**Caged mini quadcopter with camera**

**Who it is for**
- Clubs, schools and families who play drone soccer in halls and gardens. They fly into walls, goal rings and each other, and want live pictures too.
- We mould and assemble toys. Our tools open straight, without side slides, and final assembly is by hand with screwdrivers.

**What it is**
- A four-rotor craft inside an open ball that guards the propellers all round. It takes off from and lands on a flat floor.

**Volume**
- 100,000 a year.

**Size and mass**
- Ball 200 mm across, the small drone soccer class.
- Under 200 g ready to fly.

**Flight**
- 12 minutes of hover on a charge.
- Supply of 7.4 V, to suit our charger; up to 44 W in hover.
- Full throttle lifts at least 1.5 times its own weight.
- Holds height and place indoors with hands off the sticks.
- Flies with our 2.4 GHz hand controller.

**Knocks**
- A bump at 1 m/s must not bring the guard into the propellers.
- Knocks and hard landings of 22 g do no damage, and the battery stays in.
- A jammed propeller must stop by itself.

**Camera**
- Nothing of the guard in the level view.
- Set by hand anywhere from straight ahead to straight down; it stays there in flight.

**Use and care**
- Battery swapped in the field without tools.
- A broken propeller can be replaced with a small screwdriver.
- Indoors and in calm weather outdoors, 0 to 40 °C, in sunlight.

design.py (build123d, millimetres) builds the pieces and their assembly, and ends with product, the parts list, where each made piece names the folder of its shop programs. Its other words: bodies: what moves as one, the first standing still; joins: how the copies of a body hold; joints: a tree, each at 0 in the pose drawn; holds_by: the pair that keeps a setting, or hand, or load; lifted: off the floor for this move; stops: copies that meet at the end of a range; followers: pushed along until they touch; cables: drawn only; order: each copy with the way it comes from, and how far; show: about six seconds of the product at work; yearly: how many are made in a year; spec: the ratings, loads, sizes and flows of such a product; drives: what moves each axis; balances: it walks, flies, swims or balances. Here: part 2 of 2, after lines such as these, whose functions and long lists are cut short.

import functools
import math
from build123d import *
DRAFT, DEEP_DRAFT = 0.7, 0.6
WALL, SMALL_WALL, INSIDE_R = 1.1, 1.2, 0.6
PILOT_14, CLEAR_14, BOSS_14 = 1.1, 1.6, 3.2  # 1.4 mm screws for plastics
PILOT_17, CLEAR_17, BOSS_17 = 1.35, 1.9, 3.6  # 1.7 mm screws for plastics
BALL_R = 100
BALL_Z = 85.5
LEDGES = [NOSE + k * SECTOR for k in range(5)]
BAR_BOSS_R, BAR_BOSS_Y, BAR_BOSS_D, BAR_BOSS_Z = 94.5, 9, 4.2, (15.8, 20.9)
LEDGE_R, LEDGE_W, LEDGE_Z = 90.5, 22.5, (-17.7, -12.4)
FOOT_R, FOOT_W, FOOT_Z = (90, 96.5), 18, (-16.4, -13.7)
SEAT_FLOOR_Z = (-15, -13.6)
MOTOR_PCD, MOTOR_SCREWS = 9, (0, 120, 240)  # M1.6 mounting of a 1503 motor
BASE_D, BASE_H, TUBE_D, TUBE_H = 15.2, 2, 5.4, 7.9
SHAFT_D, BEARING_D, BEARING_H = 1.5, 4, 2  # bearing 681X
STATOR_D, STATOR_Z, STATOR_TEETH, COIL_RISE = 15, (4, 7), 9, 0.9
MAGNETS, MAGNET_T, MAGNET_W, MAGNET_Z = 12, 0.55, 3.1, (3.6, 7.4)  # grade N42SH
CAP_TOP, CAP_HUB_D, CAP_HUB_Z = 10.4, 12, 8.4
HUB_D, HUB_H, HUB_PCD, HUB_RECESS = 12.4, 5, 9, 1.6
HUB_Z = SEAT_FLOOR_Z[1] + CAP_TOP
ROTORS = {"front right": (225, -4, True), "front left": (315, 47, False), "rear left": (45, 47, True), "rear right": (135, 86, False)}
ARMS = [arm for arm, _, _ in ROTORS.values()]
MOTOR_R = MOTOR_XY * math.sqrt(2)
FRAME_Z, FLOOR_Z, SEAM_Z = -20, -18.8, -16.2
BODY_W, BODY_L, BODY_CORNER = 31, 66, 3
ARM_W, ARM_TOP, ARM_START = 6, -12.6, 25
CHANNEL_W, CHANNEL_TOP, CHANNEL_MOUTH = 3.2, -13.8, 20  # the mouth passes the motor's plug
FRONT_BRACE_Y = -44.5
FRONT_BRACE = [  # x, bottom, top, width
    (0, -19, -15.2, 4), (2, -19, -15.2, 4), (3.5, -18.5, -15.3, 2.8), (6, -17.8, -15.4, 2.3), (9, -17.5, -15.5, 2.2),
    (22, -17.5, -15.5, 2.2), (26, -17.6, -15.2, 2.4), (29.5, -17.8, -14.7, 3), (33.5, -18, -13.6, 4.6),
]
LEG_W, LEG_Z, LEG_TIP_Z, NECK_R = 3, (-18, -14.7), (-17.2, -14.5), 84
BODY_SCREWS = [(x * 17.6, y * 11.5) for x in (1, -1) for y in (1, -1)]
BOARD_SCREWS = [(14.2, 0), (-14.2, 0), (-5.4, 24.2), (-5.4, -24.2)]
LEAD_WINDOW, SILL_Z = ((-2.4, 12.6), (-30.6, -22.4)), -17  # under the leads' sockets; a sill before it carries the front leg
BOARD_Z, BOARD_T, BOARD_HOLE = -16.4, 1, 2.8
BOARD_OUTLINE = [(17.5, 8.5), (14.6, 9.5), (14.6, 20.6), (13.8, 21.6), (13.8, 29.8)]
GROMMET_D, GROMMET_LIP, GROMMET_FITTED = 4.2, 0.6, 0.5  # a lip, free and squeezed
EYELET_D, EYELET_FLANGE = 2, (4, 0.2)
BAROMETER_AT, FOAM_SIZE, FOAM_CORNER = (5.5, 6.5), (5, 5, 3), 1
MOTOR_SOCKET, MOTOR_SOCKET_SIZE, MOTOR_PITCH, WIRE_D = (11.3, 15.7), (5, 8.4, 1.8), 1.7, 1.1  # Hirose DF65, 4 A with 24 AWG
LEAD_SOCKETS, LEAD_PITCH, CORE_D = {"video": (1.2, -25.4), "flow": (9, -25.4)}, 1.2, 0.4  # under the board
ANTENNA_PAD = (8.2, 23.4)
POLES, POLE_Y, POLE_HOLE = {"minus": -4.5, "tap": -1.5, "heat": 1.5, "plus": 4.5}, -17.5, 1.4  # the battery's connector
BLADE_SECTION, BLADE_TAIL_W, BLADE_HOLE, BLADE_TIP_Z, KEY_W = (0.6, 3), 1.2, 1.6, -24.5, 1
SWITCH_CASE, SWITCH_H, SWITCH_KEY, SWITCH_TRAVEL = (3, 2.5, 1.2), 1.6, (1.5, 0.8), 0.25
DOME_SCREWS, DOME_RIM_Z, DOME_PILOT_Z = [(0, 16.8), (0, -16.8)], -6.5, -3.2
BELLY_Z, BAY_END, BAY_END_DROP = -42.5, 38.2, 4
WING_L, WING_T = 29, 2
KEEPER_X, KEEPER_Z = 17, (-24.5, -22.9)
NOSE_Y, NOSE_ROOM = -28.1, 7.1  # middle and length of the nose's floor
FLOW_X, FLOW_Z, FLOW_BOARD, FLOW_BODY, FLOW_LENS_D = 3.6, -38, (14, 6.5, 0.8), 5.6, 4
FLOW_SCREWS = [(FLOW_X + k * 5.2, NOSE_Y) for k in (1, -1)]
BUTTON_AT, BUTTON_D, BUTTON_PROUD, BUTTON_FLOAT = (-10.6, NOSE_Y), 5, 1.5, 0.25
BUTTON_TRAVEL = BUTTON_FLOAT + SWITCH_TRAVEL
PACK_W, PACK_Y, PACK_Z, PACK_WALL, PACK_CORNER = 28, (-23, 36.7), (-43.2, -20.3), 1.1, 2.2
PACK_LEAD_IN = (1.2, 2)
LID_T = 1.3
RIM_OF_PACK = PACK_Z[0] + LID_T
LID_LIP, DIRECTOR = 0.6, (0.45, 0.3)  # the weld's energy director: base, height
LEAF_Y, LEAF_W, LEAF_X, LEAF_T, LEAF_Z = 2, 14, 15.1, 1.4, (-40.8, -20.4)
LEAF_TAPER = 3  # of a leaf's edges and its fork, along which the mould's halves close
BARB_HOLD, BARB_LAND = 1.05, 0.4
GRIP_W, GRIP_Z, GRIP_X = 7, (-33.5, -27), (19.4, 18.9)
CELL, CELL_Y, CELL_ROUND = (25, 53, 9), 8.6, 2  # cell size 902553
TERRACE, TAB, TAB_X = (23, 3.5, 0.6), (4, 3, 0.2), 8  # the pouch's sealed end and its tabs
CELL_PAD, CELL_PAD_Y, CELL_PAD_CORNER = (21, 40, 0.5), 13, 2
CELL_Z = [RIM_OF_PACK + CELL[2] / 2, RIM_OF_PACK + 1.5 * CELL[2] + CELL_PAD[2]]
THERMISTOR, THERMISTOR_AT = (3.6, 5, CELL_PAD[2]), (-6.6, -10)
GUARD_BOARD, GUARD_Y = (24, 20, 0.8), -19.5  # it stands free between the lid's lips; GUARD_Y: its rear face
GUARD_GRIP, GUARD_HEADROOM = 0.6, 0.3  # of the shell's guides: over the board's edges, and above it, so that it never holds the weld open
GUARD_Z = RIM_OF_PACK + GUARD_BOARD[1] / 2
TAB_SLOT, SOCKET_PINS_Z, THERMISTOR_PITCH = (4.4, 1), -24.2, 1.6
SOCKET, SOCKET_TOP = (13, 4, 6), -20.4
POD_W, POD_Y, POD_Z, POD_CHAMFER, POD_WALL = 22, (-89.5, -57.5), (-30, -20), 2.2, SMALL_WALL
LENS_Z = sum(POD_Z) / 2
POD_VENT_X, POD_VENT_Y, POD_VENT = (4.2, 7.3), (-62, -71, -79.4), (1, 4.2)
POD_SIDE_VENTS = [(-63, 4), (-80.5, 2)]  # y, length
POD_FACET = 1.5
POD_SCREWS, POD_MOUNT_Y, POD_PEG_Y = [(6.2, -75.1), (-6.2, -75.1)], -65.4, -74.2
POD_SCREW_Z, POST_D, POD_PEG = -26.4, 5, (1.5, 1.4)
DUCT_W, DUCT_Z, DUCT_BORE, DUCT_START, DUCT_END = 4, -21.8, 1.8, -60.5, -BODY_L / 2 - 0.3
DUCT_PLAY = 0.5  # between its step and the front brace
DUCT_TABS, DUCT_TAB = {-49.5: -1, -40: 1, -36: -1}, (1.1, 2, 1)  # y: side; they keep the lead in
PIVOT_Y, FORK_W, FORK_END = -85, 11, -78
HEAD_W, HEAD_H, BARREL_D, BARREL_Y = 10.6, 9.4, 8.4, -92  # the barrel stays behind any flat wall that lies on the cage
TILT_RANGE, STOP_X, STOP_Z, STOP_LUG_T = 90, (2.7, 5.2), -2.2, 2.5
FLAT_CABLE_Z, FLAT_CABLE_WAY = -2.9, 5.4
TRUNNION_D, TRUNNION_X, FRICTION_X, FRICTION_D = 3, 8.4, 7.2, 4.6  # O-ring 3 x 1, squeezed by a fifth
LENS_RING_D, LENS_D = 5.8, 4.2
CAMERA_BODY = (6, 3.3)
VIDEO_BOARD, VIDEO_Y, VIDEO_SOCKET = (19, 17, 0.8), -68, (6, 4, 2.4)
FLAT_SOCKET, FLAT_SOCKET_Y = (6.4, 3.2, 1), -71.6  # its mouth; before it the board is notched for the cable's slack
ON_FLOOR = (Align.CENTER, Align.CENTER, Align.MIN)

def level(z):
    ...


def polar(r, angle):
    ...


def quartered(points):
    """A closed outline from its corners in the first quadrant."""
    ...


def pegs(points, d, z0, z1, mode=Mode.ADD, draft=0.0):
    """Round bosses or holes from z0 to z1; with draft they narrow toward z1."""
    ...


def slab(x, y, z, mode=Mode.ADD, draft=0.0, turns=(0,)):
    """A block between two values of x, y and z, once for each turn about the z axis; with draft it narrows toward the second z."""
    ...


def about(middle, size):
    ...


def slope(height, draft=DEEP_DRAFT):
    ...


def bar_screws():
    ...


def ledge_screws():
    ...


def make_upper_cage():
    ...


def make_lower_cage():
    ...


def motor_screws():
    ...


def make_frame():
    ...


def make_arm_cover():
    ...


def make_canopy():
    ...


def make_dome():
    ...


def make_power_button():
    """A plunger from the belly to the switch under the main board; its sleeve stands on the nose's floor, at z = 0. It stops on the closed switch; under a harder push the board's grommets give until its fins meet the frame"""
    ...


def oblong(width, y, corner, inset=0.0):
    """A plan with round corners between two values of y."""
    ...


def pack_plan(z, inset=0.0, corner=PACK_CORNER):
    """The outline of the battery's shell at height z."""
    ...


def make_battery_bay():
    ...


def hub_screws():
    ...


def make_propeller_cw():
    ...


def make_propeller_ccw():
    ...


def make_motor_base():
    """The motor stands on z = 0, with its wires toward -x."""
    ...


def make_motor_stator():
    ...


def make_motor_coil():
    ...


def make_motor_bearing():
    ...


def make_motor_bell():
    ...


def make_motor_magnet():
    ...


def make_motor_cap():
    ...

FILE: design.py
def make_motor_shaft():
    with BuildPart() as shaft:
        pegs([(0, 0)], SHAFT_D, -0.9, CAP_TOP + HUB_H - 0.6)
        chamfer(shaft.edges().filter_by(GeomType.CIRCLE), 0.2)
        pegs([(0, 0)], SHAFT_D + 1, -0.35, -0.05, Mode.SUBTRACT)
        pegs([(0, 0)], SHAFT_D - 0.4, -0.35, -0.05)
    return shaft.part


def make_motor_clip():
    with BuildPart() as clip:
        pegs([(0, 0)], SHAFT_D + 1.3, -0.35, -0.05)
        pegs([(0, 0)], SHAFT_D - 0.4, -0.35, -0.05, Mode.SUBTRACT)
        slab((0, SHAFT_D), about(0, 0.9), (-1, 0), Mode.SUBTRACT)
    return clip.part


# ---------------------------------------------------------------- camera


def pod_form(side, wall):
    """The outside (wall 0) or the room of the pod's top (side 1) or bottom (side -1)."""
    half, high = POD_W / 2 - wall, POD_Z[1] - LENS_Z - wall
    bevel = POD_CHAMFER - 0.6 * wall
    with BuildPart() as form:
        with BuildSketch(level(LENS_Z)) as plan:
            with Locations((0, sum(POD_Y) / 2)):
                Rectangle(2 * half, POD_Y[1] - POD_Y[0] - 2 * wall)
            chamfer(plan.vertices(), 1.3 - 0.6 * wall)
            with Locations((0, FORK_END + wall)):
                Rectangle(FORK_W + 2 * wall, POD_W, align=(Align.CENTER, Align.MAX), mode=Mode.SUBTRACT)
        extrude(amount=high, dir=(0, 0, side), taper=DRAFT)
        for k in (1, -1):
            with BuildSketch(Plane.XZ):
                with Locations((k * half, LENS_Z + side * high)):
                    RegularPolygon(bevel, 4)
            extrude(amount=BALL_R, mode=Mode.SUBTRACT)
            if not wall:
                split(bisect_by=Plane((k * (half - bevel - POD_FACET), POD_Y[0], LENS_Z + side * high), z_dir=(k, -1, 0.8 * side)), keep=Keep.BOTTOM)
    return form.part


def pod_shell(side):
    outside, inside = pod_form(side, 0), pod_form(side, POD_WALL)
    lid = LENS_Z + side * (POD_Z[1] - LENS_Z)
    with BuildPart() as room:  # less the saddles that squeeze the friction rings
        add(inside)
        slab(about(0, POD_W), (POD_Y[0], PIVOT_Y + FRICTION_D / 2 + POD_WALL), (lid, LENS_Z), Mode.SUBTRACT, DRAFT)
        fillet([e for e in room.edges() if abs(e.center().Z - LENS_Z) > 0.1], INSIDE_R)
    with BuildPart() as shell:
        add(outside)
        add(room.part, mode=Mode.SUBTRACT)
        with BuildSketch(Plane.YZ):
            with Locations((PIVOT_Y, LENS_Z)):
                Circle(TRUNNION_D / 2 + 0.1)
        extrude(amount=FRICTION_X + 1.7, both=True, mode=Mode.SUBTRACT)
        for k in (1, -1):
            with BuildSketch(Plane.YZ.offset(k * FRICTION_X)):
                with Locations((PIVOT_Y, LENS_Z)):
                    Circle(FRICTION_D / 2)
            extrude(amount=0.65, both=True, mode=Mode.SUBTRACT)
        slab(about(0, FLAT_CABLE_WAY), about(FORK_END, 2.6 * POD_WALL), (LENS_Z, lid - side * POD_WALL), Mode.SUBTRACT, DRAFT)  # way for the camera's flat cable
        for y, length in POD_SIDE_VENTS:
            for k in (1, -1):
                slab(about(k * POD_W / 2, 2.6 * POD_WALL), about(y, length), (LENS_Z - 0.4, LENS_Z + 1.2), Mode.SUBTRACT)
    return shell.part


def pod_posts():
    return [*POD_SCREWS, (0, POD_MOUNT_Y)]


def make_pod_top():
    shell, lid, deck = pod_shell(1), POD_Z[1] - POD_WALL, LENS_Z + VIDEO_BOARD[2]
    with BuildPart() as top:
        add(shell)
        pegs(pod_posts(), BOSS_17 + 0.2, lid, deck, draft=DRAFT)
        slab(about(0, DUCT_W), (DUCT_START - 3, FRONT_BRACE_Y - FRONT_BRACE[0][3] / 2 - DUCT_PLAY), (DUCT_Z, LEG_Z[0]), draft=DRAFT)  # duct for the lead, under the front leg
        slab(about(0, DUCT_W), (FRONT_BRACE_Y - 3, DUCT_END), (DUCT_Z, FRONT_BRACE[0][1] - 0.1), draft=DRAFT)
        slab(about(0, DUCT_BORE), (DUCT_START, -BODY_L / 2), (LENS_Z - 0.1, POD_Z[1] - 0.2), Mode.SUBTRACT, DRAFT)
        slab(about(0, VIDEO_SOCKET[0] + 0.6), about(POD_Y[1], 2.6 * POD_WALL), (LENS_Z - 0.1, LENS_Z + VIDEO_SOCKET[2] + 0.2), Mode.SUBTRACT)  # the lead is plugged in from behind
        for y, side in DUCT_TABS.items():  # the mould reaches each tab through the duct's roof
            reach, tab = (side * (DUCT_BORE / 2 - DUCT_TAB[0]), side * DUCT_BORE / 2), DUCT_Z + DUCT_TAB[2]
            slab(reach, about(y, DUCT_TAB[1]), (DUCT_Z, tab))
            slab(reach, about(y, DUCT_TAB[1]), (tab, LEG_Z[0]), Mode.SUBTRACT)
        pegs([(0, POD_PEG_Y)], POD_PEG[0], POD_Z[1], POD_Z[1] + POD_PEG[1])  # keeps the pod from turning on its screw
        chamfer(top.edges().filter_by(GeomType.CIRCLE).group_by(Axis.Z)[-1], 0.3)
        with BuildSketch(level(lid - 0.5)):
            with Locations([(k * x, y) for k in (1, -1) for x in POD_VENT_X for y in POD_VENT_Y if y > FORK_END or x > FORK_W / 2]):
                SlotOverall(POD_VENT[1], POD_VENT[0], rotation=90)
        extrude(amount=POD_WALL + 0.5, mode=Mode.SUBTRACT)
        pegs(POD_SCREWS, PILOT_14, deck, POD_Z[1] - 0.9, Mode.SUBTRACT)
        pegs([(0, POD_MOUNT_Y)], CLEAR_14 + 0.1, deck, POD_Z[1], Mode.SUBTRACT, DRAFT)
    return top.part


def make_pod_bottom():
    shell, floor = pod_shell(-1), POD_Z[0] + POD_WALL
    with BuildPart() as post:
        pegs([(0, 0)], POST_D + 2 * INSIDE_R + 0.1, floor - 0.1, floor)
        pegs([(0, 0)], POST_D, floor, LENS_Z, draft=DRAFT)
        fillet(post.edges().group_by(Axis.Z)[2].sort_by(SortBy.LENGTH)[0], INSIDE_R)
    with BuildPart() as bottom:
        add(shell)
        for k in (1, -1):  # stops of the head
            slab((k * STOP_X[0], k * (FORK_W / 2 + 0.5)), (PIVOT_Y + HEAD_H / 2, FORK_END + 0.5), (POD_Z[0], LENS_Z + STOP_Z))
        add([Pos(x, y) * post.part for x, y in pod_posts()])  # wells for the screws
        pegs(pod_posts(), 3.1, POD_Z[0], POD_SCREW_Z, Mode.SUBTRACT, DRAFT)
        pegs(pod_posts(), CLEAR_14, POD_Z[0], LENS_Z, Mode.SUBTRACT)
    return bottom.part


def half_trunnions(side):
    with BuildSketch(Plane.YZ) as half:
        Circle(TRUNNION_D / 2)
        Rectangle(TRUNNION_D, TRUNNION_D, align=(Align.CENTER, Align.MIN if side > 0 else Align.MAX), mode=Mode.INTERSECT)
    extrude(half.sketch, amount=TRUNNION_X, both=True)


def make_head_front():
    """The head's shells and the camera are built about the pivot, and look along +z."""
    face, tip = PIVOT_Y - POD_Y[0], PIVOT_Y - BARREL_Y
    with BuildPart() as front:
        slab(about(0, HEAD_W), about(0, HEAD_H), (0, face), draft=DRAFT)
        chamfer(front.edges().group_by(Axis.Z)[-1], 0.4)
        pegs([(0, 0)], BARREL_D, face - 0.5, tip, draft=2)
        fillet(front.edges().group_by(Axis.Z)[-1], 0.4)
        half_trunnions(1)
        slab(about(0, HEAD_W - 2 * POD_WALL), about(0, HEAD_H - 2 * POD_WALL), (0, CAMERA_BODY[1] + 0.1), Mode.SUBTRACT, DRAFT)
        pegs([(0, 0)], LENS_RING_D + 0.2, CAMERA_BODY[1], tip, Mode.SUBTRACT, DRAFT)
    return front.part


def make_head_back():
    with BuildPart() as back:
        with BuildSketch(Plane.YZ):
            Circle(HEAD_H / 2)
            Rectangle(HEAD_H, HEAD_H, align=(Align.CENTER, Align.MAX), mode=Mode.INTERSECT)
        extrude(amount=HEAD_W / 2, both=True)
        slab(about(0, HEAD_W), about(0, 2 * HEAD_H), (0, -HEAD_H), Mode.INTERSECT, DRAFT)
        half_trunnions(-1)
        with BuildPart(mode=Mode.SUBTRACT):
            with BuildSketch(Plane.YZ):
                Circle(HEAD_H / 2 - POD_WALL)
            extrude(amount=HEAD_W / 2, both=True)
            slab(about(0, CAMERA_BODY[0] - 1), about(0, 2 * HEAD_H), (0, -HEAD_H), Mode.INTERSECT, DRAFT)
        slab(about(0, 4.6), about(FLAT_CABLE_Z, 0.8), (0, -HEAD_H), Mode.SUBTRACT)  # slit for the flat cable
        for k in (1, -1):  # lugs that rest on the stops, and lips that locate in the front shell
            slab([k * x for x in STOP_X], (STOP_Z, STOP_Z + STOP_LUG_T), (-HEAD_H / 2 + 1.2, -HEAD_H / 2 - 1.4))
            slab((k * (CAMERA_BODY[0] / 2 + 0.05), k * (HEAD_W / 2 - POD_WALL - 0.05)), about(0, HEAD_H - 2 * POD_WALL - 0.1), (0, 0.8))
    return back.part


def make_camera():
    with BuildPart() as camera:
        Box(CAMERA_BODY[0], *CAMERA_BODY, align=ON_FLOOR)
        pegs([(0, 0)], LENS_RING_D, CAMERA_BODY[1], PIVOT_Y - BARREL_Y - 1.2)
    return camera.part


def make_lens_ring():
    with BuildPart() as ring:
        Cylinder(LENS_RING_D / 2, 1.2, align=ON_FLOOR)
        Cylinder(LENS_D / 2, 1.2, align=ON_FLOOR, mode=Mode.SUBTRACT)
    return ring.part


def make_lens():
    with BuildPart() as lens:
        with BuildSketch(Plane.XZ):
            with BuildLine():
                Polyline((0, 1.1), (0, 0), (LENS_D / 2, 0), (LENS_D / 2, 0.6))
                TangentArc((0, 1.1), (LENS_D / 2, 0.6), tangent=(1, 0))
            make_face()
        revolve(axis=Axis.Z)
    return lens.part


def make_friction_ring():
    with BuildPart() as ring:
        Torus(TRUNNION_D / 2 + 0.5, 0.5)
    return ring.part


def make_video_board():
    with BuildPart() as board:
        slab(about(0, VIDEO_BOARD[0]), about(VIDEO_Y, VIDEO_BOARD[1]), (LENS_Z, LENS_Z + VIDEO_BOARD[2]))
        slab(about(0, FLAT_CABLE_WAY), (POD_Y[0], FLAT_SOCKET_Y), (LENS_Z, POD_Z[1]), Mode.SUBTRACT)
        slab(about(0, FLAT_SOCKET[0]), (FLAT_SOCKET_Y, FLAT_SOCKET_Y + FLAT_SOCKET[1]), (LENS_Z, LENS_Z + VIDEO_BOARD[2] + FLAT_SOCKET[2]))
        slab(about(6.2, 5), about(VIDEO_Y + 2.5, 5), (LENS_Z, LENS_Z + 1.7))
        slab(about(0, VIDEO_SOCKET[0]), (POD_Y[1] - VIDEO_SOCKET[1], POD_Y[1]), (LENS_Z, LENS_Z + VIDEO_SOCKET[2]))  # flush with the pod's rear face
        pegs(pod_posts(), CLEAR_14, LENS_Z, POD_Z[1], Mode.SUBTRACT)
    return board.part


# ---------------------------------------------------------------- battery and electrics


def pack_form(wall):
    """The outside (wall 0) or the room of the battery's shell. Its top edges are bevelled to find the bay, and rounded inside and out."""
    top, shoulder = PACK_Z[1] - wall, PACK_Z[1] - PACK_LEAD_IN[1] - 0.3 * wall
    bevel = PACK_LEAD_IN[0] * (top - shoulder) / PACK_LEAD_IN[1]
    with BuildPart() as form:
        loft([pack_plan(RIM_OF_PACK, wall), pack_plan(shoulder, wall), pack_plan(top, wall + bevel, PACK_CORNER + bevel)], ruled=True)
        fillet(form.edges().group_by(Axis.Z)[-1], INSIDE_R + PACK_WALL - wall)
    return form.part


def make_battery_shell():
    """A cup that comes down over the cells and is welded to the lid."""
    outside, inside, edge, board = pack_form(0), pack_form(PACK_WALL), GUARD_BOARD[0] / 2, GUARD_Y - GUARD_BOARD[2] / 2
    foot, head = RIM_OF_PACK + LID_LIP + 0.4, GUARD_Z + GUARD_BOARD[1] / 2 + GUARD_HEADROOM
    with BuildPart() as guides:  # slotted for the protection board
        for k in (1, -1):
            slab((k * (edge - GUARD_GRIP), k * PACK_W), (PACK_Y[0] - 1, GUARD_Y + 1.5), (PACK_Z[1], foot), draft=DEEP_DRAFT)
        slab(about(0, 2 * PACK_W + 2), about(board, GUARD_BOARD[2] + 0.2 + 2 * slope(head - foot)), (foot, head), Mode.SUBTRACT, DEEP_DRAFT)
    with BuildPart() as room:
        add(inside)
        add(guides.part, mode=Mode.SUBTRACT)
    with BuildPart() as shell:
        add(outside)
        add(room.part, mode=Mode.SUBTRACT)
        slab(about(0, SOCKET[0] + 0.3), about(POLE_Y, SOCKET[1] + 0.3), (PACK_Z[1], PACK_Z[1] - PACK_WALL), Mode.SUBTRACT)
    return shell.part


def leaf_room(x, top):
    """A block as wide as a latch's leaf."""
    slab(x, about(LEAF_Y, LEAF_W), (RIM_OF_PACK, top), draft=LEAF_TAPER)


def grip_room(bottom, mode):
    """A block as wide as a latch's grip, down from the leaf's tip."""
    slab(about(0, 2 * BODY_W), about(LEAF_Y, GRIP_W + 2 * slope(LEAF_Z[1] - GRIP_Z[1], LEAF_TAPER)), (LEAF_Z[1], bottom), mode, LEAF_TAPER)


def energy_director():
    """The ridge that the ultrasonic weld melts into the shell's rim."""
    tip, middle = RIM_OF_PACK + DIRECTOR[1], PACK_WALL / 2
    with BuildPart() as ridge:
        loft([pack_plan(RIM_OF_PACK, middle - DIRECTOR[0] / 2), pack_plan(tip, middle - 0.025)], ruled=True)
        loft([pack_plan(RIM_OF_PACK, middle + DIRECTOR[0] / 2), pack_plan(tip, middle + 0.025)], ruled=True, mode=Mode.SUBTRACT)
    return ridge.part


def make_battery_lid():
    """The battery's belly. Two forked leaves rise from it, and their barbs hang on the bay's keepers; pinching the grips frees it."""
    inner = lambda z: (LEAF_X + slope(z - LEAF_Z[0]), z)
    outer = lambda z: (inner(z)[0] + LEAF_T, z)
    catch, barb, wall, director = KEEPER_Z[1], KEEPER_X + BARB_HOLD, PACK_W / 2 + 0.15, energy_director()
    with BuildPart() as grip:
        with BuildSketch(Plane.XZ):
            Polygon(inner(GRIP_Z[0]), *zip(GRIP_X, GRIP_Z), inner(GRIP_Z[1]), align=None)
        extrude(amount=LEAF_W, both=True)
        grip_room(GRIP_Z[0], Mode.INTERSECT)
    with BuildPart() as room:
        leaf_room((0, BODY_W), LEAF_Z[1])
        grip_room(GRIP_Z[0], Mode.SUBTRACT)
    with BuildPart() as latch:
        with BuildSketch(Plane.XZ) as profile:
            Polygon((wall, RIM_OF_PACK), (outer(LEAF_Z[0])[0], RIM_OF_PACK), outer(LEAF_Z[0]), outer(catch), (barb, catch), (barb, catch + BARB_LAND), (outer(LEAF_Z[1])[0] - 0.3, LEAF_Z[1]),
                    inner(LEAF_Z[1]), inner(LEAF_Z[0]), (wall, LEAF_Z[0]), align=None)
            fillet(profile.vertices().sort_by_distance(inner(LEAF_Z[0]))[0], 0.6)
        extrude(amount=LEAF_W, both=True)
        add(room.part, mode=Mode.INTERSECT)
        add(grip.part)
    with BuildPart() as lid:
        extrude(pack_plan(RIM_OF_PACK), amount=-LID_T)
        slab(about(0, 2 * outer(LEAF_Z[0])[0]), about(LEAF_Y, LEAF_W), (PACK_Z[0], RIM_OF_PACK))
        chamfer(lid.edges().group_by(Axis.Z)[0], 0.3)
        add([latch.part, latch.part.mirror(Plane.YZ)])
        with BuildSketch(level(RIM_OF_PACK)):  # a lip locates the shell
            add(oblong(PACK_W, PACK_Y, PACK_CORNER, PACK_WALL + 0.1))
            add(oblong(PACK_W, PACK_Y, PACK_CORNER, PACK_WALL + 0.1 + LID_LIP), mode=Mode.SUBTRACT)
        extrude(amount=LID_LIP)
        add(director)
    return lid.part


def make_cell():
    """It lies about its middle, with its tabs toward -y."""
    end = -CELL[1] / 2
    with BuildPart() as cell:
        slab(about(0, CELL[0]), (end + TERRACE[1], -end), about(0, CELL[2]))
        fillet(cell.edges(), CELL_ROUND)
        slab(about(0, TERRACE[0]), (end, end + TERRACE[1] + CELL_ROUND), about(0, TERRACE[2]))
        for k in (1, -1):
            slab(about(k * TAB_X, TAB[0]), (end - TAB[1], end), about(0, TAB[2]))
    return cell.part


def make_cell_pad():
    with BuildPart() as pad:
        with BuildSketch():
            RectangleRounded(*CELL_PAD[:2], CELL_PAD_CORNER)
        extrude(amount=CELL_PAD[2])
    return pad.part


def make_thermistor():
    with BuildPart() as film:
        Box(*THERMISTOR, align=ON_FLOOR)
    return film.part


def tab_slots():
    """Where the cells' tabs pass through the protection board: the lower cell's minus and plus, then the upper cell's."""
    return [(x, z - GUARD_Z) for z, way in zip(CELL_Z, (1, -1)) for x in (way * TAB_X, -way * TAB_X)]


def make_protection_board():
    with BuildPart() as board:
        with BuildSketch():
            Rectangle(*GUARD_BOARD[:2])
            with Locations(tab_slots()):
                SlotOverall(*TAB_SLOT, mode=Mode.SUBTRACT)
        extrude(amount=GUARD_BOARD[2])
    return board.part


def make_battery_socket():
    with BuildPart() as socket:
        slab(about(0, SOCKET[0]), about(POLE_Y, SOCKET[1]), (SOCKET_TOP - SOCKET[2], SOCKET_TOP))
        for x in POLES.values():
            slab(about(x, BLADE_SECTION[0]), about(POLE_Y, BLADE_SECTION[1] + 0.3), (SOCKET_TOP, BLADE_TIP_Z - 0.6), Mode.SUBTRACT)
            slab(about(x, BLADE_SECTION[0] + 1), about(POLE_Y, SOCKET[1] - 0.2), (SOCKET_TOP, SOCKET_TOP - 0.5), Mode.SUBTRACT, 30)
        slab(about(0, KEY_W + 0.5), (POLE_Y + 0.5, POLE_Y + SOCKET[1]), (SOCKET_TOP, BLADE_TIP_Z - 1), Mode.SUBTRACT)
    return socket.part


def make_contact_block():
    """It hangs under the main board, and reaches through the frame's floor."""
    with BuildPart() as block:
        slab(about(0, SOCKET[0]), about(POLE_Y, SOCKET[1]), (FRAME_Z, BOARD_Z))
        slab(about(0, KEY_W), about(POLE_Y + (SOCKET[1] - KEY_W) / 2, KEY_W), (FRAME_Z, BLADE_TIP_Z - 0.4))
        for x in POLES.values():
            slab(about(x, BLADE_SECTION[0]), about(POLE_Y, BLADE_SECTION[1]), (FRAME_Z, BOARD_Z), Mode.SUBTRACT)
    return block.part


def make_contact_blade():
    with BuildPart() as blade:
        slab(about(0, BLADE_SECTION[0]), about(POLE_Y, BLADE_SECTION[1]), (BLADE_TIP_Z, BOARD_Z))
        chamfer(blade.edges().filter_by(Axis.X).group_by(Axis.Z)[0], 0.6)
        slab(about(0, BLADE_SECTION[0]), about(POLE_Y, BLADE_TAIL_W), (BOARD_Z, BOARD_Z + BOARD_T + 0.6))
    return blade.part


def make_switch_case():
    """It hangs under the main board, whose underside is at z = 0."""
    with BuildPart() as case:
        slab(about(0, SWITCH_CASE[0]), about(0, SWITCH_CASE[1]), (0, -SWITCH_CASE[2]))
        pegs([(0, 0)], SWITCH_KEY[0] + 0.05, -SWITCH_CASE[2], SWITCH_KEY[1] + SWITCH_TRAVEL - SWITCH_H, Mode.SUBTRACT)
    return case.part


def make_switch_key():
    with BuildPart() as key:
        pegs([(0, 0)], SWITCH_KEY[0], -SWITCH_H, SWITCH_KEY[1] - SWITCH_H)
    return key.part


def make_flow_sensor():
    """It looks down from its board, whose underside is at z = 0."""
    with BuildPart() as sensor:
        Box(*FLOW_BOARD, align=ON_FLOOR)
        slab(about(0, FLOW_BODY), about(0, FLOW_BODY), (BELLY_Z + WALL + 0.3 - FLOW_Z, 0))
        pegs([(0, 0)], FLOW_LENS_D, 0, BELLY_Z + 0.1 - FLOW_Z)
        pegs([(x - FLOW_X, 0) for x, _ in FLOW_SCREWS], CLEAR_14, 0, FLOW_BOARD[2], Mode.SUBTRACT)
    return sensor.part


def make_main_board():
    with BuildPart() as board:
        with BuildSketch():
            Polygon(*quartered(BOARD_OUTLINE), align=None)
            with Locations(BOARD_SCREWS):
                Circle(BOARD_HOLE / 2, mode=Mode.SUBTRACT)
            with Locations([(x, POLE_Y) for x in POLES.values()]):
                Circle(BLADE_HOLE / 2, mode=Mode.SUBTRACT)
        extrude(amount=BOARD_T)
    return board.part


def make_grommet():
    with BuildPart() as grommet:
        pegs([(0, 0)], GROMMET_D, -GROMMET_LIP, 0)
        pegs([(0, 0)], BOARD_HOLE, 0, BOARD_T)
        pegs([(0, 0)], GROMMET_D, BOARD_T, BOARD_T + GROMMET_LIP)
        pegs([(0, 0)], EYELET_D, -GROMMET_LIP, BOARD_T + GROMMET_LIP, Mode.SUBTRACT)
    return grommet.part


def make_eyelet():
    """The board's screw clamps it to the post, which sets the grommet's squeeze."""
    neck = BOARD_T + GROMMET_FITTED
    with BuildPart() as eyelet:
        pegs([(0, 0)], EYELET_D, -GROMMET_FITTED, neck)
        pegs([(0, 0)], EYELET_FLANGE[0], neck, neck + EYELET_FLANGE[1])
        pegs([(0, 0)], CLEAR_14 - 0.1, -GROMMET_FITTED, neck + EYELET_FLANGE[1], Mode.SUBTRACT)
    return eyelet.part


def make_barometer_foam():
    with BuildPart() as foam:
        with BuildSketch():
            RectangleRounded(*FOAM_SIZE[:2], FOAM_CORNER)
        extrude(amount=FOAM_SIZE[2])
    return foam.part


def make_screw(d, length, head_d, head_h, point):
    """A pan head screw with a cross recess."""
    with BuildPart() as screw:
        with BuildSketch(Plane.XZ):
            Polygon((0, -length), (d / 2 - point * 0.5, -length), (d / 2, point - length), (d / 2, 0), (head_d / 2, 0), (head_d / 2, head_h * 0.55), (head_d * 0.35, head_h), (0, head_h), align=None)
        revolve(axis=Axis.Z)
        slab(about(0, d * 1.1), about(0, d * 0.25), (head_h, head_h * 0.35), Mode.SUBTRACT, turns=(0, 90))
    return screw.part


def tapping_screw(d, length):
    return make_screw(d, length, round(1.9 * d, 1), 0.83 * d, 0.8 * d)


def machine_screw(length):
    return make_screw(1.6, length, 3.2, 1.3, 0.2)


# ---------------------------------------------------------------- the product

BALL = Pos(0, 0, BALL_Z)
FROM_BELOW = Rot(180, 0, 0)
STATORS = [BALL * Rot(0, 0, arm) * Pos(MOTOR_R, 0, SEAT_FLOOR_Z[1]) for arm in ARMS]
BELLS = [BALL * Pos(*polar(MOTOR_R, arm), SEAT_FLOOR_Z[1]) * Rot(0, 0, turn) for arm, turn, _ in ROTORS.values()]
CLOCKWISE = [cw for _, _, cw in ROTORS.values()]
HEAD = BALL * Pos(0, PIVOT_Y, LENS_Z) * Rot(90, 0, 0)
BOARD = BALL * Pos(0, 0, BOARD_Z)
LENS_SEAT = Pos(0, 0, PIVOT_Y - BARREL_Y - 1.2)


def from_below(points, z):
    return [BALL * Pos(x, y, z) * FROM_BELOW for x, y in points]


def copies(places, piece):
    return [place * piece for place in places]


if __name__ == "__main__":
    assembly = Compound(children=[
        BALL * make_frame(),  # Frame-1
        BALL * make_lower_cage(),  # Lower cage-1
        BALL * make_upper_cage(),  # Upper cage-1
        *copies(from_below(bar_screws(), BAR_BOSS_Z[0]), tapping_screw(1.4, 4)),  # Bar screw
        *copies(from_below(ledge_screws(), LEDGE_Z[0]), tapping_screw(1.7, 5)),  # Ledge screw
        *copies([BALL * Rot(0, 0, arm) for arm in ARMS], make_arm_cover()),  # Arm cover
        *copies(STATORS, make_motor_base()),  # Motor base
        *copies(STATORS, make_motor_stator()),  # Motor stator
        *copies([s * Rot(0, 0, k * 360 / STATOR_TEETH) for s in STATORS for k in range(STATOR_TEETH)], make_motor_coil()),  # Motor coil
        *copies([s * Pos(0, 0, z) for s in STATORS for z in (0, TUBE_H - BEARING_H)], make_motor_bearing()),  # Motor bearing
        *copies(BELLS, make_motor_shaft()),  # Motor shaft
        *copies(BELLS, make_motor_clip()),  # Motor clip
        *copies(BELLS, make_motor_cap()),  # Motor cap
        *copies(BELLS, make_motor_bell()),  # Motor bell
        *copies([b * Rot(0, 0, k * 360 / MAGNETS) for b in BELLS for k in range(MAGNETS)], make_motor_magnet()),  # Motor magnet
        *copies(from_below(motor_screws(), SEAT_FLOOR_Z[0]), machine_screw(3)),  # Motor screw
        *copies([b * Pos(0, 0, CAP_TOP) for b, cw in zip(BELLS, CLOCKWISE) if cw], make_propeller_cw()),  # Propeller CW
        *copies([b * Pos(0, 0, CAP_TOP) for b, cw in zip(BELLS, CLOCKWISE) if not cw], make_propeller_ccw()),  # Propeller CCW
        *copies([b * Pos(x, y, CAP_TOP + HUB_H - HUB_RECESS) for b in BELLS for x, y in hub_screws()], machine_screw(5)),  # Propeller screw
        BOARD * make_main_board(),  # Main board-1
        *copies([BOARD * Pos(x, y) for x, y in BOARD_SCREWS], make_grommet()),  # Grommet
        *copies([BOARD * Pos(x, y) for x, y in BOARD_SCREWS], make_eyelet()),  # Eyelet
        *copies([BOARD * Pos(x, y, BOARD_T + GROMMET_FITTED + EYELET_FLANGE[1]) for x, y in BOARD_SCREWS], tapping_screw(1.4, 5)),  # Board screw
        BOARD * Pos(*BAROMETER_AT, BOARD_T) * make_barometer_foam(),  # Barometer foam-1
        BOARD * Pos(*BUTTON_AT) * make_switch_case(),  # Switch case-1
        BOARD * Pos(*BUTTON_AT) * make_switch_key(),  # Switch key-1
        BALL * make_canopy(),  # Canopy-1
        BALL * make_dome(),  # Dome-1
        *copies(from_below(DOME_SCREWS, DOME_RIM_Z - SMALL_WALL), tapping_screw(1.4, 4)),  # Dome screw
        BALL * Pos(*BUTTON_AT, BELLY_Z + WALL) * make_power_button(),  # Power button-1
        BALL * make_battery_bay(),  # Battery bay-1
        *copies(from_below(BODY_SCREWS, FRAME_Z - WING_T), tapping_screw(1.7, 10)),  # Body screw
        BALL * make_contact_block(),  # Contact block-1
        *copies([BALL * Pos(x, 0) for x in POLES.values()], make_contact_blade()),  # Contact blade

        BALL * Pos(FLOW_X, NOSE_Y, FLOW_Z) * make_flow_sensor(),  # Flow sensor-1
        *copies([BALL * Pos(x, y, FLOW_Z + FLOW_BOARD[2]) for x, y in FLOW_SCREWS], tapping_screw(1.4, 4)),  # Sensor screw
        BALL * make_battery_shell(),  # Battery shell-1
        BALL * make_battery_lid(),  # Battery lid-1
        *copies([BALL * Pos(0, CELL_Y, z) * Rot(0, turn, 0) for z, turn in zip(CELL_Z, (0, 180))], make_cell()),  # Cell
        BALL * Pos(0, CELL_PAD_Y, RIM_OF_PACK + CELL[2]) * make_cell_pad(),  # Cell pad-1
        BALL * Pos(*THERMISTOR_AT, RIM_OF_PACK + CELL[2]) * make_thermistor(),  # Thermistor-1
        BALL * Pos(0, GUARD_Y, GUARD_Z) * Rot(90, 0, 0) * make_protection_board(),  # Protection board-1
        BALL * make_battery_socket(),  # Battery socket-1
        BALL * make_pod_top(),  # Pod top-1
        BALL * make_pod_bottom(),  # Pod bottom-1
        BALL * make_video_board(),  # Video board-1
        *copies(from_below(POD_SCREWS, POD_SCREW_Z), tapping_screw(1.4, 5)),  # Pod screw
        *copies(from_below([(0, POD_MOUNT_Y)], POD_SCREW_Z), tapping_screw(1.4, 10)),  # Pod mounting screw
        HEAD * make_head_front(),  # Head front-1
        HEAD * make_head_back(),  # Head back-1
        HEAD * make_camera(),  # Camera-1
        HEAD * LENS_SEAT * make_lens_ring(),  # Lens ring-1
        HEAD * LENS_SEAT * make_lens(),  # Lens-1
        *copies([HEAD * Pos(k * FRICTION_X, 0) * Rot(0, 90, 0) for k in (1, -1)], make_friction_ring()),  # Friction ring
    ])


def at(x, y, z):
    return [x, y, z + BALL_Z]


def named(piece, numbers):
    return [f"{piece}-{n}" for n in numbers]


def share(piece, each, k):
    """The copies of a piece that belong to motor k."""
    return named(piece, range(k * each + 1, (k + 1) * each + 1))


def stator_copies(k):
    return [*share("Motor base", 1, k), *share("Motor stator", 1, k), *share("Motor coil", STATOR_TEETH, k), *share("Motor bearing", 2, k)]


def bell_copies(k):
    return [*share("Motor shaft", 1, k), *share("Motor clip", 1, k), *share("Motor cap", 1, k), *share("Motor bell", 1, k), *share("Motor magnet", MAGNETS, k)]


def propeller_copy(k):
    return f"Propeller {'CW' if CLOCKWISE[k] else 'CCW'}-{CLOCKWISE[: k + 1].count(CLOCKWISE[k])}"


def lead(d, colour, *points):
    """A cable on the airframe through (place, direction) pairs."""
    return {"d": d, "finish": f"{colour} rubber", "through": [["airframe", at(*place), list(way)] for place, way in points]}


def ribbon(socket, *points):
    """A flat lead of four cores, which rises through the frame's window and fans out into its socket under the board."""
    (x, y), z = LEAD_SOCKETS[socket], BOARD_Z - 0.9
    points = [*points, ((x, LEAD_WINDOW[1][0] + 0.5, FLOOR_Z), UP)]
    return [lead(CORE_D, colour, *[((u + k * CORE_D, v, w), way) for (u, v, w), way in points], ((x + k * LEAD_PITCH, y - 2.3, z), AFT))
            for k, colour in zip((-1.5, -0.5, 0.5, 1.5), ("red", "black", "white", "yellow"))]


def motor_wire(arm, k, colour):
    """Wire k (-1, 0, 1) of a motor: from its winding through the arm's channel, where the middle wire lies over the others, to its socket."""
    along = lambda r, z: tuple(Vector(r, k * 0.95, z).rotate(Axis.Z, arm))
    inward, (x, y) = (*polar(-1, arm), 0), (math.copysign(1, v) for v in polar(1, arm))
    sag = 0.7 * abs(k)
    drop, run = MOTOR_R - 5.2 - sag, CHANNEL_TOP - 0.7 - sag
    socket = (x * (MOTOR_SOCKET[0] + MOTOR_SOCKET_SIZE[0] / 2), y * MOTOR_SOCKET[1] + x * k * MOTOR_PITCH, ON_BOARD + MOTOR_SOCKET_SIZE[2] / 2)
    return lead(WIRE_D, colour, (along(drop, SEAT_FLOOR_Z[1] + 3), DOWN), (along(drop - 3.6, run), inward), (along(ARM_START + 0.5, run), inward), (socket, (-x, 0, 0)))


def tapped(points, z0, z1):
    return [{"male": False, "d": 1.6, "pitch": 0.35, "from": [x, y, z0], "to": [x, y, z1]} for x, y in points]


def moulded(folder, material, finish):
    return {"folder": folder, "material": material, "finish": finish}


def part_of(unit, material, finish, grams, **more):
    return {"bought": unit, "material": material, "finish": finish, "grams": grams, **more}


MOTOR = "brushless outrunner motor 1503, 3500 rpm/V, 7.4 V 4 A"
CAMERA = "camera module 640 x 480, 3.3 V 0.1 W, with lens of 90 degrees from corner to corner"
SWITCH = "tactile switch 3 x 2.5 x 1.6, 12 V 50 mA, 1.5 N"
CONTACTS = "keyed battery blade header, 4 poles, 20 A"
UP, DOWN, AFT, AHEAD = [0, 0, 1], [0, 0, -1], [0, 1, 0], [0, -1, 0]
ON_BOARD, IN_DUCT = BOARD_Z + BOARD_T, DUCT_Z + DUCT_TAB[2] + 0.3
HEAD_COPIES = ["Head front-1", "Head back-1", "Camera-1", "Lens ring-1", "Lens-1", "Friction ring-1", "Friction ring-2"]

product = {
    "name": "Caged ball quadcopter with camera",
    "yearly": 100000,
    "pieces": {
        "Frame": moulded("frame", "PA6", "black plastic"),  # unfilled and toughened, so that the legs bend in a crash
        "Lower cage": moulded("lower_cage", "PP", "white plastic"),  # both halves of an impact copolymer with UV stabiliser
        "Upper cage": moulded("upper_cage", "PP", "white plastic"),
        "Arm cover": moulded("arm_cover", "PA6", "black plastic"),
        "Propeller CW": moulded("propeller_cw", "PA6", "#2c2c2e plastic"),
        "Propeller CCW": moulded("propeller_ccw", "PA6", "#2c2c2e plastic"),
        "Canopy": moulded("canopy", "ABS", "black plastic"),
        "Dome": moulded("dome", "PC", "#6b9fdc plastic"),
        "Power button": moulded("power_button", "ABS", "black plastic"),
        "Battery bay": moulded("battery_bay", "ABS", "black plastic"),
        "Battery shell": moulded("battery_shell", "ABS V0", "black plastic"),
        "Battery lid": moulded("battery_lid", "ABS V0", "black plastic"),
        "Pod top": moulded("pod_top", "ABS", "black plastic"),
        "Pod bottom": moulded("pod_bottom", "ABS", "black plastic"),
        "Head front": moulded("head_front", "ABS", "black plastic"),
        "Head back": moulded("head_back", "ABS", "black plastic"),
        "Main board": {"folder": "main_board", "material": "FR4", "finish": "green plastic"},
        "Protection board": {"folder": "protection_board", "material": "FR4", "finish": "green plastic"},
        "Barometer foam": {"folder": "barometer_foam", "material": "foam", "finish": "dark grey foam"},
        "Cell pad": {"folder": "cell_pad", "material": "foam", "finish": "dark grey foam"},
        "Motor base": part_of(MOTOR, "aluminium 6061-T6", "black paint", 1, threads=tapped([polar(MOTOR_PCD / 2, turn) for turn in MOTOR_SCREWS], 0, BASE_H)),
        "Motor stator": part_of(MOTOR, "electrical steel M270-35A", "dark green paint", 1.9),
        "Motor coil": part_of(MOTOR, "copper", "copper", 0.15),
        "Motor bearing": part_of(MOTOR, "bearing steel 100Cr6", "steel", 0.12),
        "Motor shaft": part_of(MOTOR, "stainless steel 420", "steel", 0.2),
        "Motor clip": part_of(MOTOR, "spring steel", "blackened steel", 0.01),
        "Motor cap": part_of(MOTOR, "aluminium 6061-T6", "black paint", 0.8, threads=tapped(hub_screws(), CAP_TOP, CAP_HUB_Z)),
        "Motor bell": part_of(MOTOR, "steel DC01", "chrome", 1.7),
        "Motor magnet": part_of(MOTOR, "neodymium", "nickel", 0.05),
        "Camera": part_of(CAMERA, "PC", "black plastic", 0.4),
        "Lens ring": part_of(CAMERA, "aluminium 6061-T6", "aluminium", 0.04),
        "Lens": part_of(CAMERA, "glass", "clear", 0.03),
        "Video board": part_of("Wi-Fi video transmitter module, 3.3 V 0.8 W", "FR4", "green plastic", 1.5),
        "Flow sensor": part_of("optical flow sensor module, 3.3 V 0.1 W, with lens", "FR4", "black plastic", 0.7),
        "Cell": part_of("lithium-polymer pouch cell 902553, 3.7 V 1200 mAh 15C", "lithium-polymer", "aluminium", 26),
        "Thermistor": part_of("film thermistor NTC 10k, 0.5 thick, with leads", "PET", "orange plastic", 0.03),
        "Battery socket": part_of("keyed battery blade socket, 4 poles, 20 A", "PA6", "black plastic", 0.7),  # also takes the USB charger, an accessory: 0.8 A, balances by the tap, charges only from 0 to 45 C
        "Contact block": part_of(CONTACTS, "PA6", "black plastic", 0.25),
        "Contact blade": part_of(CONTACTS, "brass C260", "brass", 0.12),
        "Switch case": part_of(SWITCH, "PA6", "black plastic", 0.02),
        "Switch key": part_of(SWITCH, "PA6", "black plastic", 0.002),
        "Grommet": part_of("damping grommet 2 x 2.8 x 4.2", "silicone", "blue rubber", 0.02),
        "Eyelet": part_of("flanged eyelet 1.5 x 2 x 2.2", "brass C260", "brass", 0.04),
        "Friction ring": {"bought": "ORING 3x1"},
        "Motor screw": {"bought": "ISO7045 M1.6x3"},  # these and the propellers' screws come with a locking patch
        "Propeller screw": {"bought": "ISO7045 M1.6x5"},
        "Bar screw": {"bought": "TAPPING 1.4x4"},
        "Ledge screw": {"bought": "TAPPING 1.7x5"},
        "Board screw": {"bought": "TAPPING 1.4x5"},
        "Dome screw": {"bought": "TAPPING 1.4x4"},
        "Body screw": {"bought": "TAPPING 1.7x10"},
        "Sensor screw": {"bought": "TAPPING 1.4x4"},
        "Pod screw": {"bought": "TAPPING 1.4x5"},
        "Pod mounting screw": {"bought": "TAPPING 1.4x10"},
    },
    "bodies": {
        "airframe": ["Frame-1"],
        **{f"{name} rotor": [*bell_copies(k), propeller_copy(k), *share("Propeller screw", 2, k)] for k, name in enumerate(ROTORS)},
        "camera head": HEAD_COPIES,
        "button": ["Power button-1"],
        "switch": ["Switch key-1"],
    },
    "joins": [
        *[[cover, "Frame-1", "snap"] for cover in named("Arm cover", range(1, 5))],
        ["Battery lid-1", "Battery shell-1", "weld"],  # ultrasonic, with the horn on the lid's edge; the shell touches no cell
        ["Battery lid-1", "Battery bay-1", "snap"],  # square barbs, which let go only when the leaves are pinched
        ["Battery socket-1", "Protection board-1", "solder"],
        *[[cell, "Protection board-1", "solder"] for cell in named("Cell", (1, 2))],
        *[[blade, "Main board-1", "solder"] for blade in named("Contact blade", range(1, 5))],  # pin in paste, reflowed with the board's parts
        ["Switch case-1", "Main board-1", "solder"],
        ["Cell-1", "Battery lid-1", "glue"],  # double-sided tape, as on both faces of the pad
        ["Thermistor-1", "Cell-1", "glue"],
        ["Cell pad-1", "Cell-1", "glue"],
        ["Cell pad-1", "Cell-2", "glue"],
        ["Barometer foam-1", "Main board-1", "glue"],
        ["Head front-1", "Head back-1", "glue"],
        ["Camera-1", "Head back-1", "glue"],
        ["Lens ring-1", "Camera-1", "glue"],
        ["Lens-1", "Lens ring-1", "glue"],
    ],
    "joints": [
        *[{"name": f"{name} rotor", "type": "hinge", "on": "airframe", "moves": f"{name} rotor", "at": at(*polar(MOTOR_R, arm), HUB_Z), "axis": DOWN if cw else UP} for name, (arm, _, cw) in ROTORS.items()],
        {"name": "camera tilt", "type": "hinge", "on": "airframe", "moves": "camera head", "at": at(0, PIVOT_Y, LENS_Z), "axis": [1, 0, 0], "range": [0, TILT_RANGE], "holds_by": ["Friction ring-1", "Pod bottom-1"]},
        {"name": "button", "type": "slide", "on": "airframe", "moves": "button", "at": at(*BUTTON_AT, BELLY_Z), "axis": UP, "range": [0, BUTTON_TRAVEL], "holds_by": "hand", "lifted": True},  # pressed through the base ring; the switch returns it
        {"name": "switch", "type": "slide", "on": "airframe", "moves": "switch", "at": at(*BUTTON_AT, BOARD_Z), "axis": UP, "range": [0, SWITCH_TRAVEL]},
    ],
    "followers": [{"joint": "switch", "between": ["Switch key-1", "Power button-1"], "toward": -1}],
    "stops": [
        {"joint": "camera tilt", "at": 0, "between": ["Head back-1", "Pod bottom-1"]},
        {"joint": "camera tilt", "at": TILT_RANGE, "between": ["Head front-1", "Pod bottom-1"]},
        {"joint": "button", "at": 0, "between": ["Power button-1", "Battery bay-1"]},
        {"joint": "button", "at": BUTTON_TRAVEL, "between": ["Power button-1", "Switch key-1"]},
        {"joint": "switch", "at": SWITCH_TRAVEL, "between": ["Switch key-1", "Switch case-1"]},
    ],
    # 2.7 mN m an ampere. Hover takes 4.7 mN m at 12,200 rpm. The controllers limit each motor to 3.5 A, also on a full battery: 8.8 mN m at 16,700 rpm, which lifts 1.9 times the craft's weight
    "drives": [{"joint": f"{name} rotor", "by": [f"Motor stator-{k + 1}", f"Motor bell-{k + 1}"], "rated": 0.0055, "peak": 0.009, "speed": 100000, "brake": False} for k, name in enumerate(ROTORS)],
    "balances": True,
    # Rails
    #   7.4 V (8.4 V full), 6 A in hover and 14.5 A at the limit: two cells of 18 A > 20 A fuse and protector, which opens at 35 to 45 A > socket > blades in the main board (J1)
    #   3.3 V, 0.5 A: step-down converter U2 > processor, motor controllers, sensors, radio, flow sensor and video board
    # Loads and inputs
    #   each motor: a sensorless controller (U7 to U10) > three half bridges of 5 A with gates for 12 V > 4 A socket (J2 to J5) > three 24 AWG wires in its arm,
    #     each with 1.6 A rms in hover and 2.9 A at most; by its shunt and amplifier (U11 to U14) the controller holds the current to 3.5 A, and stops a jammed rotor; no brake, no encoder
    #   battery: the processor reads both cells and their thermistor at J1, and lands the craft before the protector would open
    #   flow sensor: J6, four-core lead in the bay's nose; video board: J7, four-core lead in the pod's duct; camera: flat cable to the video board
    #   lamps: from 7.4 V through Q1
    #   power button: SW1 starts U2, and the processor holds it on until a long press; a short press stops the rotors; without throttle pulses the controllers open their bridges
    #   stop: the button, a radio command or losing the radio ends the throttle pulses; drawing the battery isolates everything
    "cables": [
        *[motor_wire(arm, k, colour) for arm in ARMS for k, colour in ((-1, "red"), (0, "black"), (1, "blue"))],
        *ribbon("flow", ((FLOW_X, NOSE_Y, FLOW_Z + FLOW_BOARD[2]), UP), *[((FLOW_X + k, NOSE_Y + 2.6 * (-1) ** k, FLOW_Z + 4 * k), UP) for k in (1, 2, 3, 4)]),  # folded, to be plugged in with the bay held off
        *ribbon("video", ((0, POD_Y[1], LENS_Z + 1.6), AFT), ((0, POD_Y[1] + 5.5, IN_DUCT), AFT), ((0, 1 - BODY_L / 2, IN_DUCT), AFT)),
        {"d": 0.2, "finish": "orange plastic", "through": [  # 14 mm free between head and socket, where tilting takes 12.5
            ["camera head", at(0, PIVOT_Y, LENS_Z + FLAT_CABLE_Z), AFT], ["camera head", at(0, PIVOT_Y + HEAD_H / 2, LENS_Z + FLAT_CABLE_Z), AFT],
            ["airframe", at(0, FORK_END + 1.5, LENS_Z - 1), [0, 1, 2]], ["airframe", at(0, POD_PEG_Y, LENS_Z + 2.8), AFT], ["airframe", at(0, FLAT_SOCKET_Y, LENS_Z + 1.3), AFT]]},
        lead(0.6, "white", ((*ANTENNA_PAD, ON_BOARD), UP), ((5, 22, ON_BOARD + 3.2), (-1, -0.4, 0)), ((-6, 14, ON_BOARD + 3.2), AHEAD), ((-6, 2, ON_BOARD + 3.2), AHEAD)),  # control antenna
        lead(0.6, "white", ((7.5, VIDEO_Y + 1, LENS_Z), DOWN), ((7.5, VIDEO_Y + 4, LENS_Z - 2), AFT), ((4, VIDEO_Y + 7.5, LENS_Z - 2), (-1, 0, 0)), ((-4, VIDEO_Y + 7.5, LENS_Z - 2), (-1, 0, 0)),
             ((-7.5, VIDEO_Y + 4, LENS_Z - 2), AHEAD), ((-7.5, VIDEO_Y - 4, LENS_Z - 2), AHEAD)),  # video antenna; both are a quarter wave of 2.4 GHz and end free
        *[lead(0.3, "black", ((x, THERMISTOR_AT[1] - THERMISTOR[1] / 2, sum(CELL_Z) / 2), AHEAD), ((x, GUARD_Y, sum(CELL_Z) / 2), AHEAD)) for x in about(THERMISTOR_AT[0], THERMISTOR_PITCH)],
    ],
    "order": [
        {"put": ["Frame-1"]},
        *[{"put": stator_copies(k) + bell_copies(k), "from": UP, "travel": 20} for k in range(4)],
        {"put": named("Motor screw", range(1, 13)), "from": DOWN, "travel": 10},
        {"put": named("Arm cover", range(1, 5)), "from": DOWN, "travel": 10},
        {"group": "flight board", "steps": [
            {"put": ["Main board-1"]},
            {"put": ["Contact block-1", *named("Contact blade", range(1, 5))], "from": DOWN, "travel": 5},
            {"put": ["Switch case-1", "Switch key-1"], "from": DOWN, "travel": 5},
            {"put": named("Grommet", range(1, 5)), "from": UP, "travel": 5},
            {"put": named("Eyelet", range(1, 5)), "from": UP, "travel": 5},
            {"put": ["Barometer foam-1"], "from": UP, "travel": 5}]},
        {"put": ["@flight board"], "from": UP, "travel": 20},
        {"put": named("Board screw", range(1, 5)), "from": UP, "travel": 10},
        {"group": "canopy", "steps": [
            {"put": ["Canopy-1"]},
            {"put": ["Dome-1"], "from": UP, "travel": 10},
            {"put": named("Dome screw", (1, 2)), "from": DOWN, "travel": 12}]},
        {"put": ["@canopy"], "from": UP, "travel": 25},
        {"group": "bay", "steps": [
            {"put": ["Battery bay-1"]},
            {"put": ["Flow sensor-1"], "from": UP, "travel": 26},
            {"put": named("Sensor screw", (1, 2)), "from": UP, "travel": 24},
            {"put": ["Power button-1"], "from": UP, "travel": 26}]},
        {"put": ["@bay"], "from": DOWN, "travel": 15},  # onto its pegs, once both leads are plugged in through the frame's window
        {"put": named("Body screw", range(1, 5)), "from": DOWN, "travel": 30},
        {"put": ["Lower cage-1"], "from": DOWN, "travel": 70},
        {"put": [propeller_copy(k) for k in range(4)], "from": UP, "travel": 25},
        {"put": named("Propeller screw", range(1, 9)), "from": UP, "travel": 10},
        {"put": ["Upper cage-1"], "path": [[0, 0, 9], [*polar(3, LEDGES[2]), 0], [0, 0, 36]]},  # one ledge passes a blade's tip
        {"put": named("Ledge screw", range(1, 6)) + named("Bar screw", range(1, 11)), "from": DOWN, "travel": 12},
        {"group": "camera pod", "steps": [
            {"put": ["Pod bottom-1"]},
            {"put": ["Video board-1"], "from": UP, "travel": 10},
            {"group": "head", "steps": [
                {"put": ["Head front-1"]},
                {"put": ["Camera-1", "Lens ring-1", "Lens-1"], "from": AFT, "travel": 10},
                {"put": ["Head back-1"], "from": AFT, "travel": 10},
                {"put": ["Friction ring-1"], "from": [1, 0, 0], "travel": 5},
                {"put": ["Friction ring-2"], "from": [-1, 0, 0], "travel": 5}]},
            {"put": ["@head"], "from": UP, "travel": 12},
            {"put": ["Pod top-1"], "from": UP, "travel": 12},
            {"put": named("Pod screw", (1, 2)), "from": DOWN, "travel": 12}]},
        {"put": ["@camera pod"], "path": [[0, 0, -7], [0, -75, 0]]},
        {"put": ["Pod mounting screw-1"], "from": DOWN, "travel": 18},
        {"group": "battery", "steps": [
            {"put": ["Battery lid-1"]},
            {"group": "cells", "steps": [
                {"put": ["Cell-1"]},
                {"put": ["Cell pad-1", "Thermistor-1"], "from": UP, "travel": 10},
                {"put": ["Cell-2"], "from": UP, "travel": 10},
                {"group": "protection", "steps": [{"put": ["Protection board-1"]}, {"put": ["Battery socket-1"], "from": AFT, "travel": 8}]},
                {"put": ["@protection"], "from": AHEAD, "travel": 8}]},  # over the four tabs, which are soldered from the open front
            {"put": ["@cells"], "from": UP, "travel": 25},
            {"put": ["Battery shell-1"], "from": UP, "travel": 25}]},
        {"put": ["@battery"], "from": DOWN, "travel": 70},
    ],
    "show": [
        {"move": {"button": BUTTON_TRAVEL}, "seconds": 0.3},
        {"light": True, "seconds": 0.3},
        {"move": {"button": 0}, "seconds": 0.2},
        {"move": {f"{name} rotor": 1080 for name in ROTORS}, "seconds": 1.5, "steady": True},
        {"move": {"camera tilt": 70, **{f"{name} rotor": 3240 for name in ROTORS}}, "seconds": 2, "steady": True},
        {"move": {"camera tilt": 0, **{f"{name} rotor": 5400 for name in ROTORS}}, "seconds": 2, "steady": True},
    ],
    "spec": {
        "size": [200, 200, 175],
        "grams": 180,
        "volts": 7.4, "watts": 44, "run_hours": 0.2,
        "loads": [
            *[{"on": propeller_copy(k), "newtons": 1, "way": UP} for k in range(4)],  # full thrust
            {"on": "Battery shell-1", "newtons": 13, "way": AFT},  # the battery in a knock of 22 g
            {"on": "Cell-1", "newtons": 13, "way": DOWN},  # and in a landing as hard
            {"on": "Frame-1", "newtons": 39, "way": [*polar(-1, LEDGES[1]), 0], "at": at(*ledge_screws()[1], FOOT_Z[1])},  # that knock on a side leg
        ],
    },
}
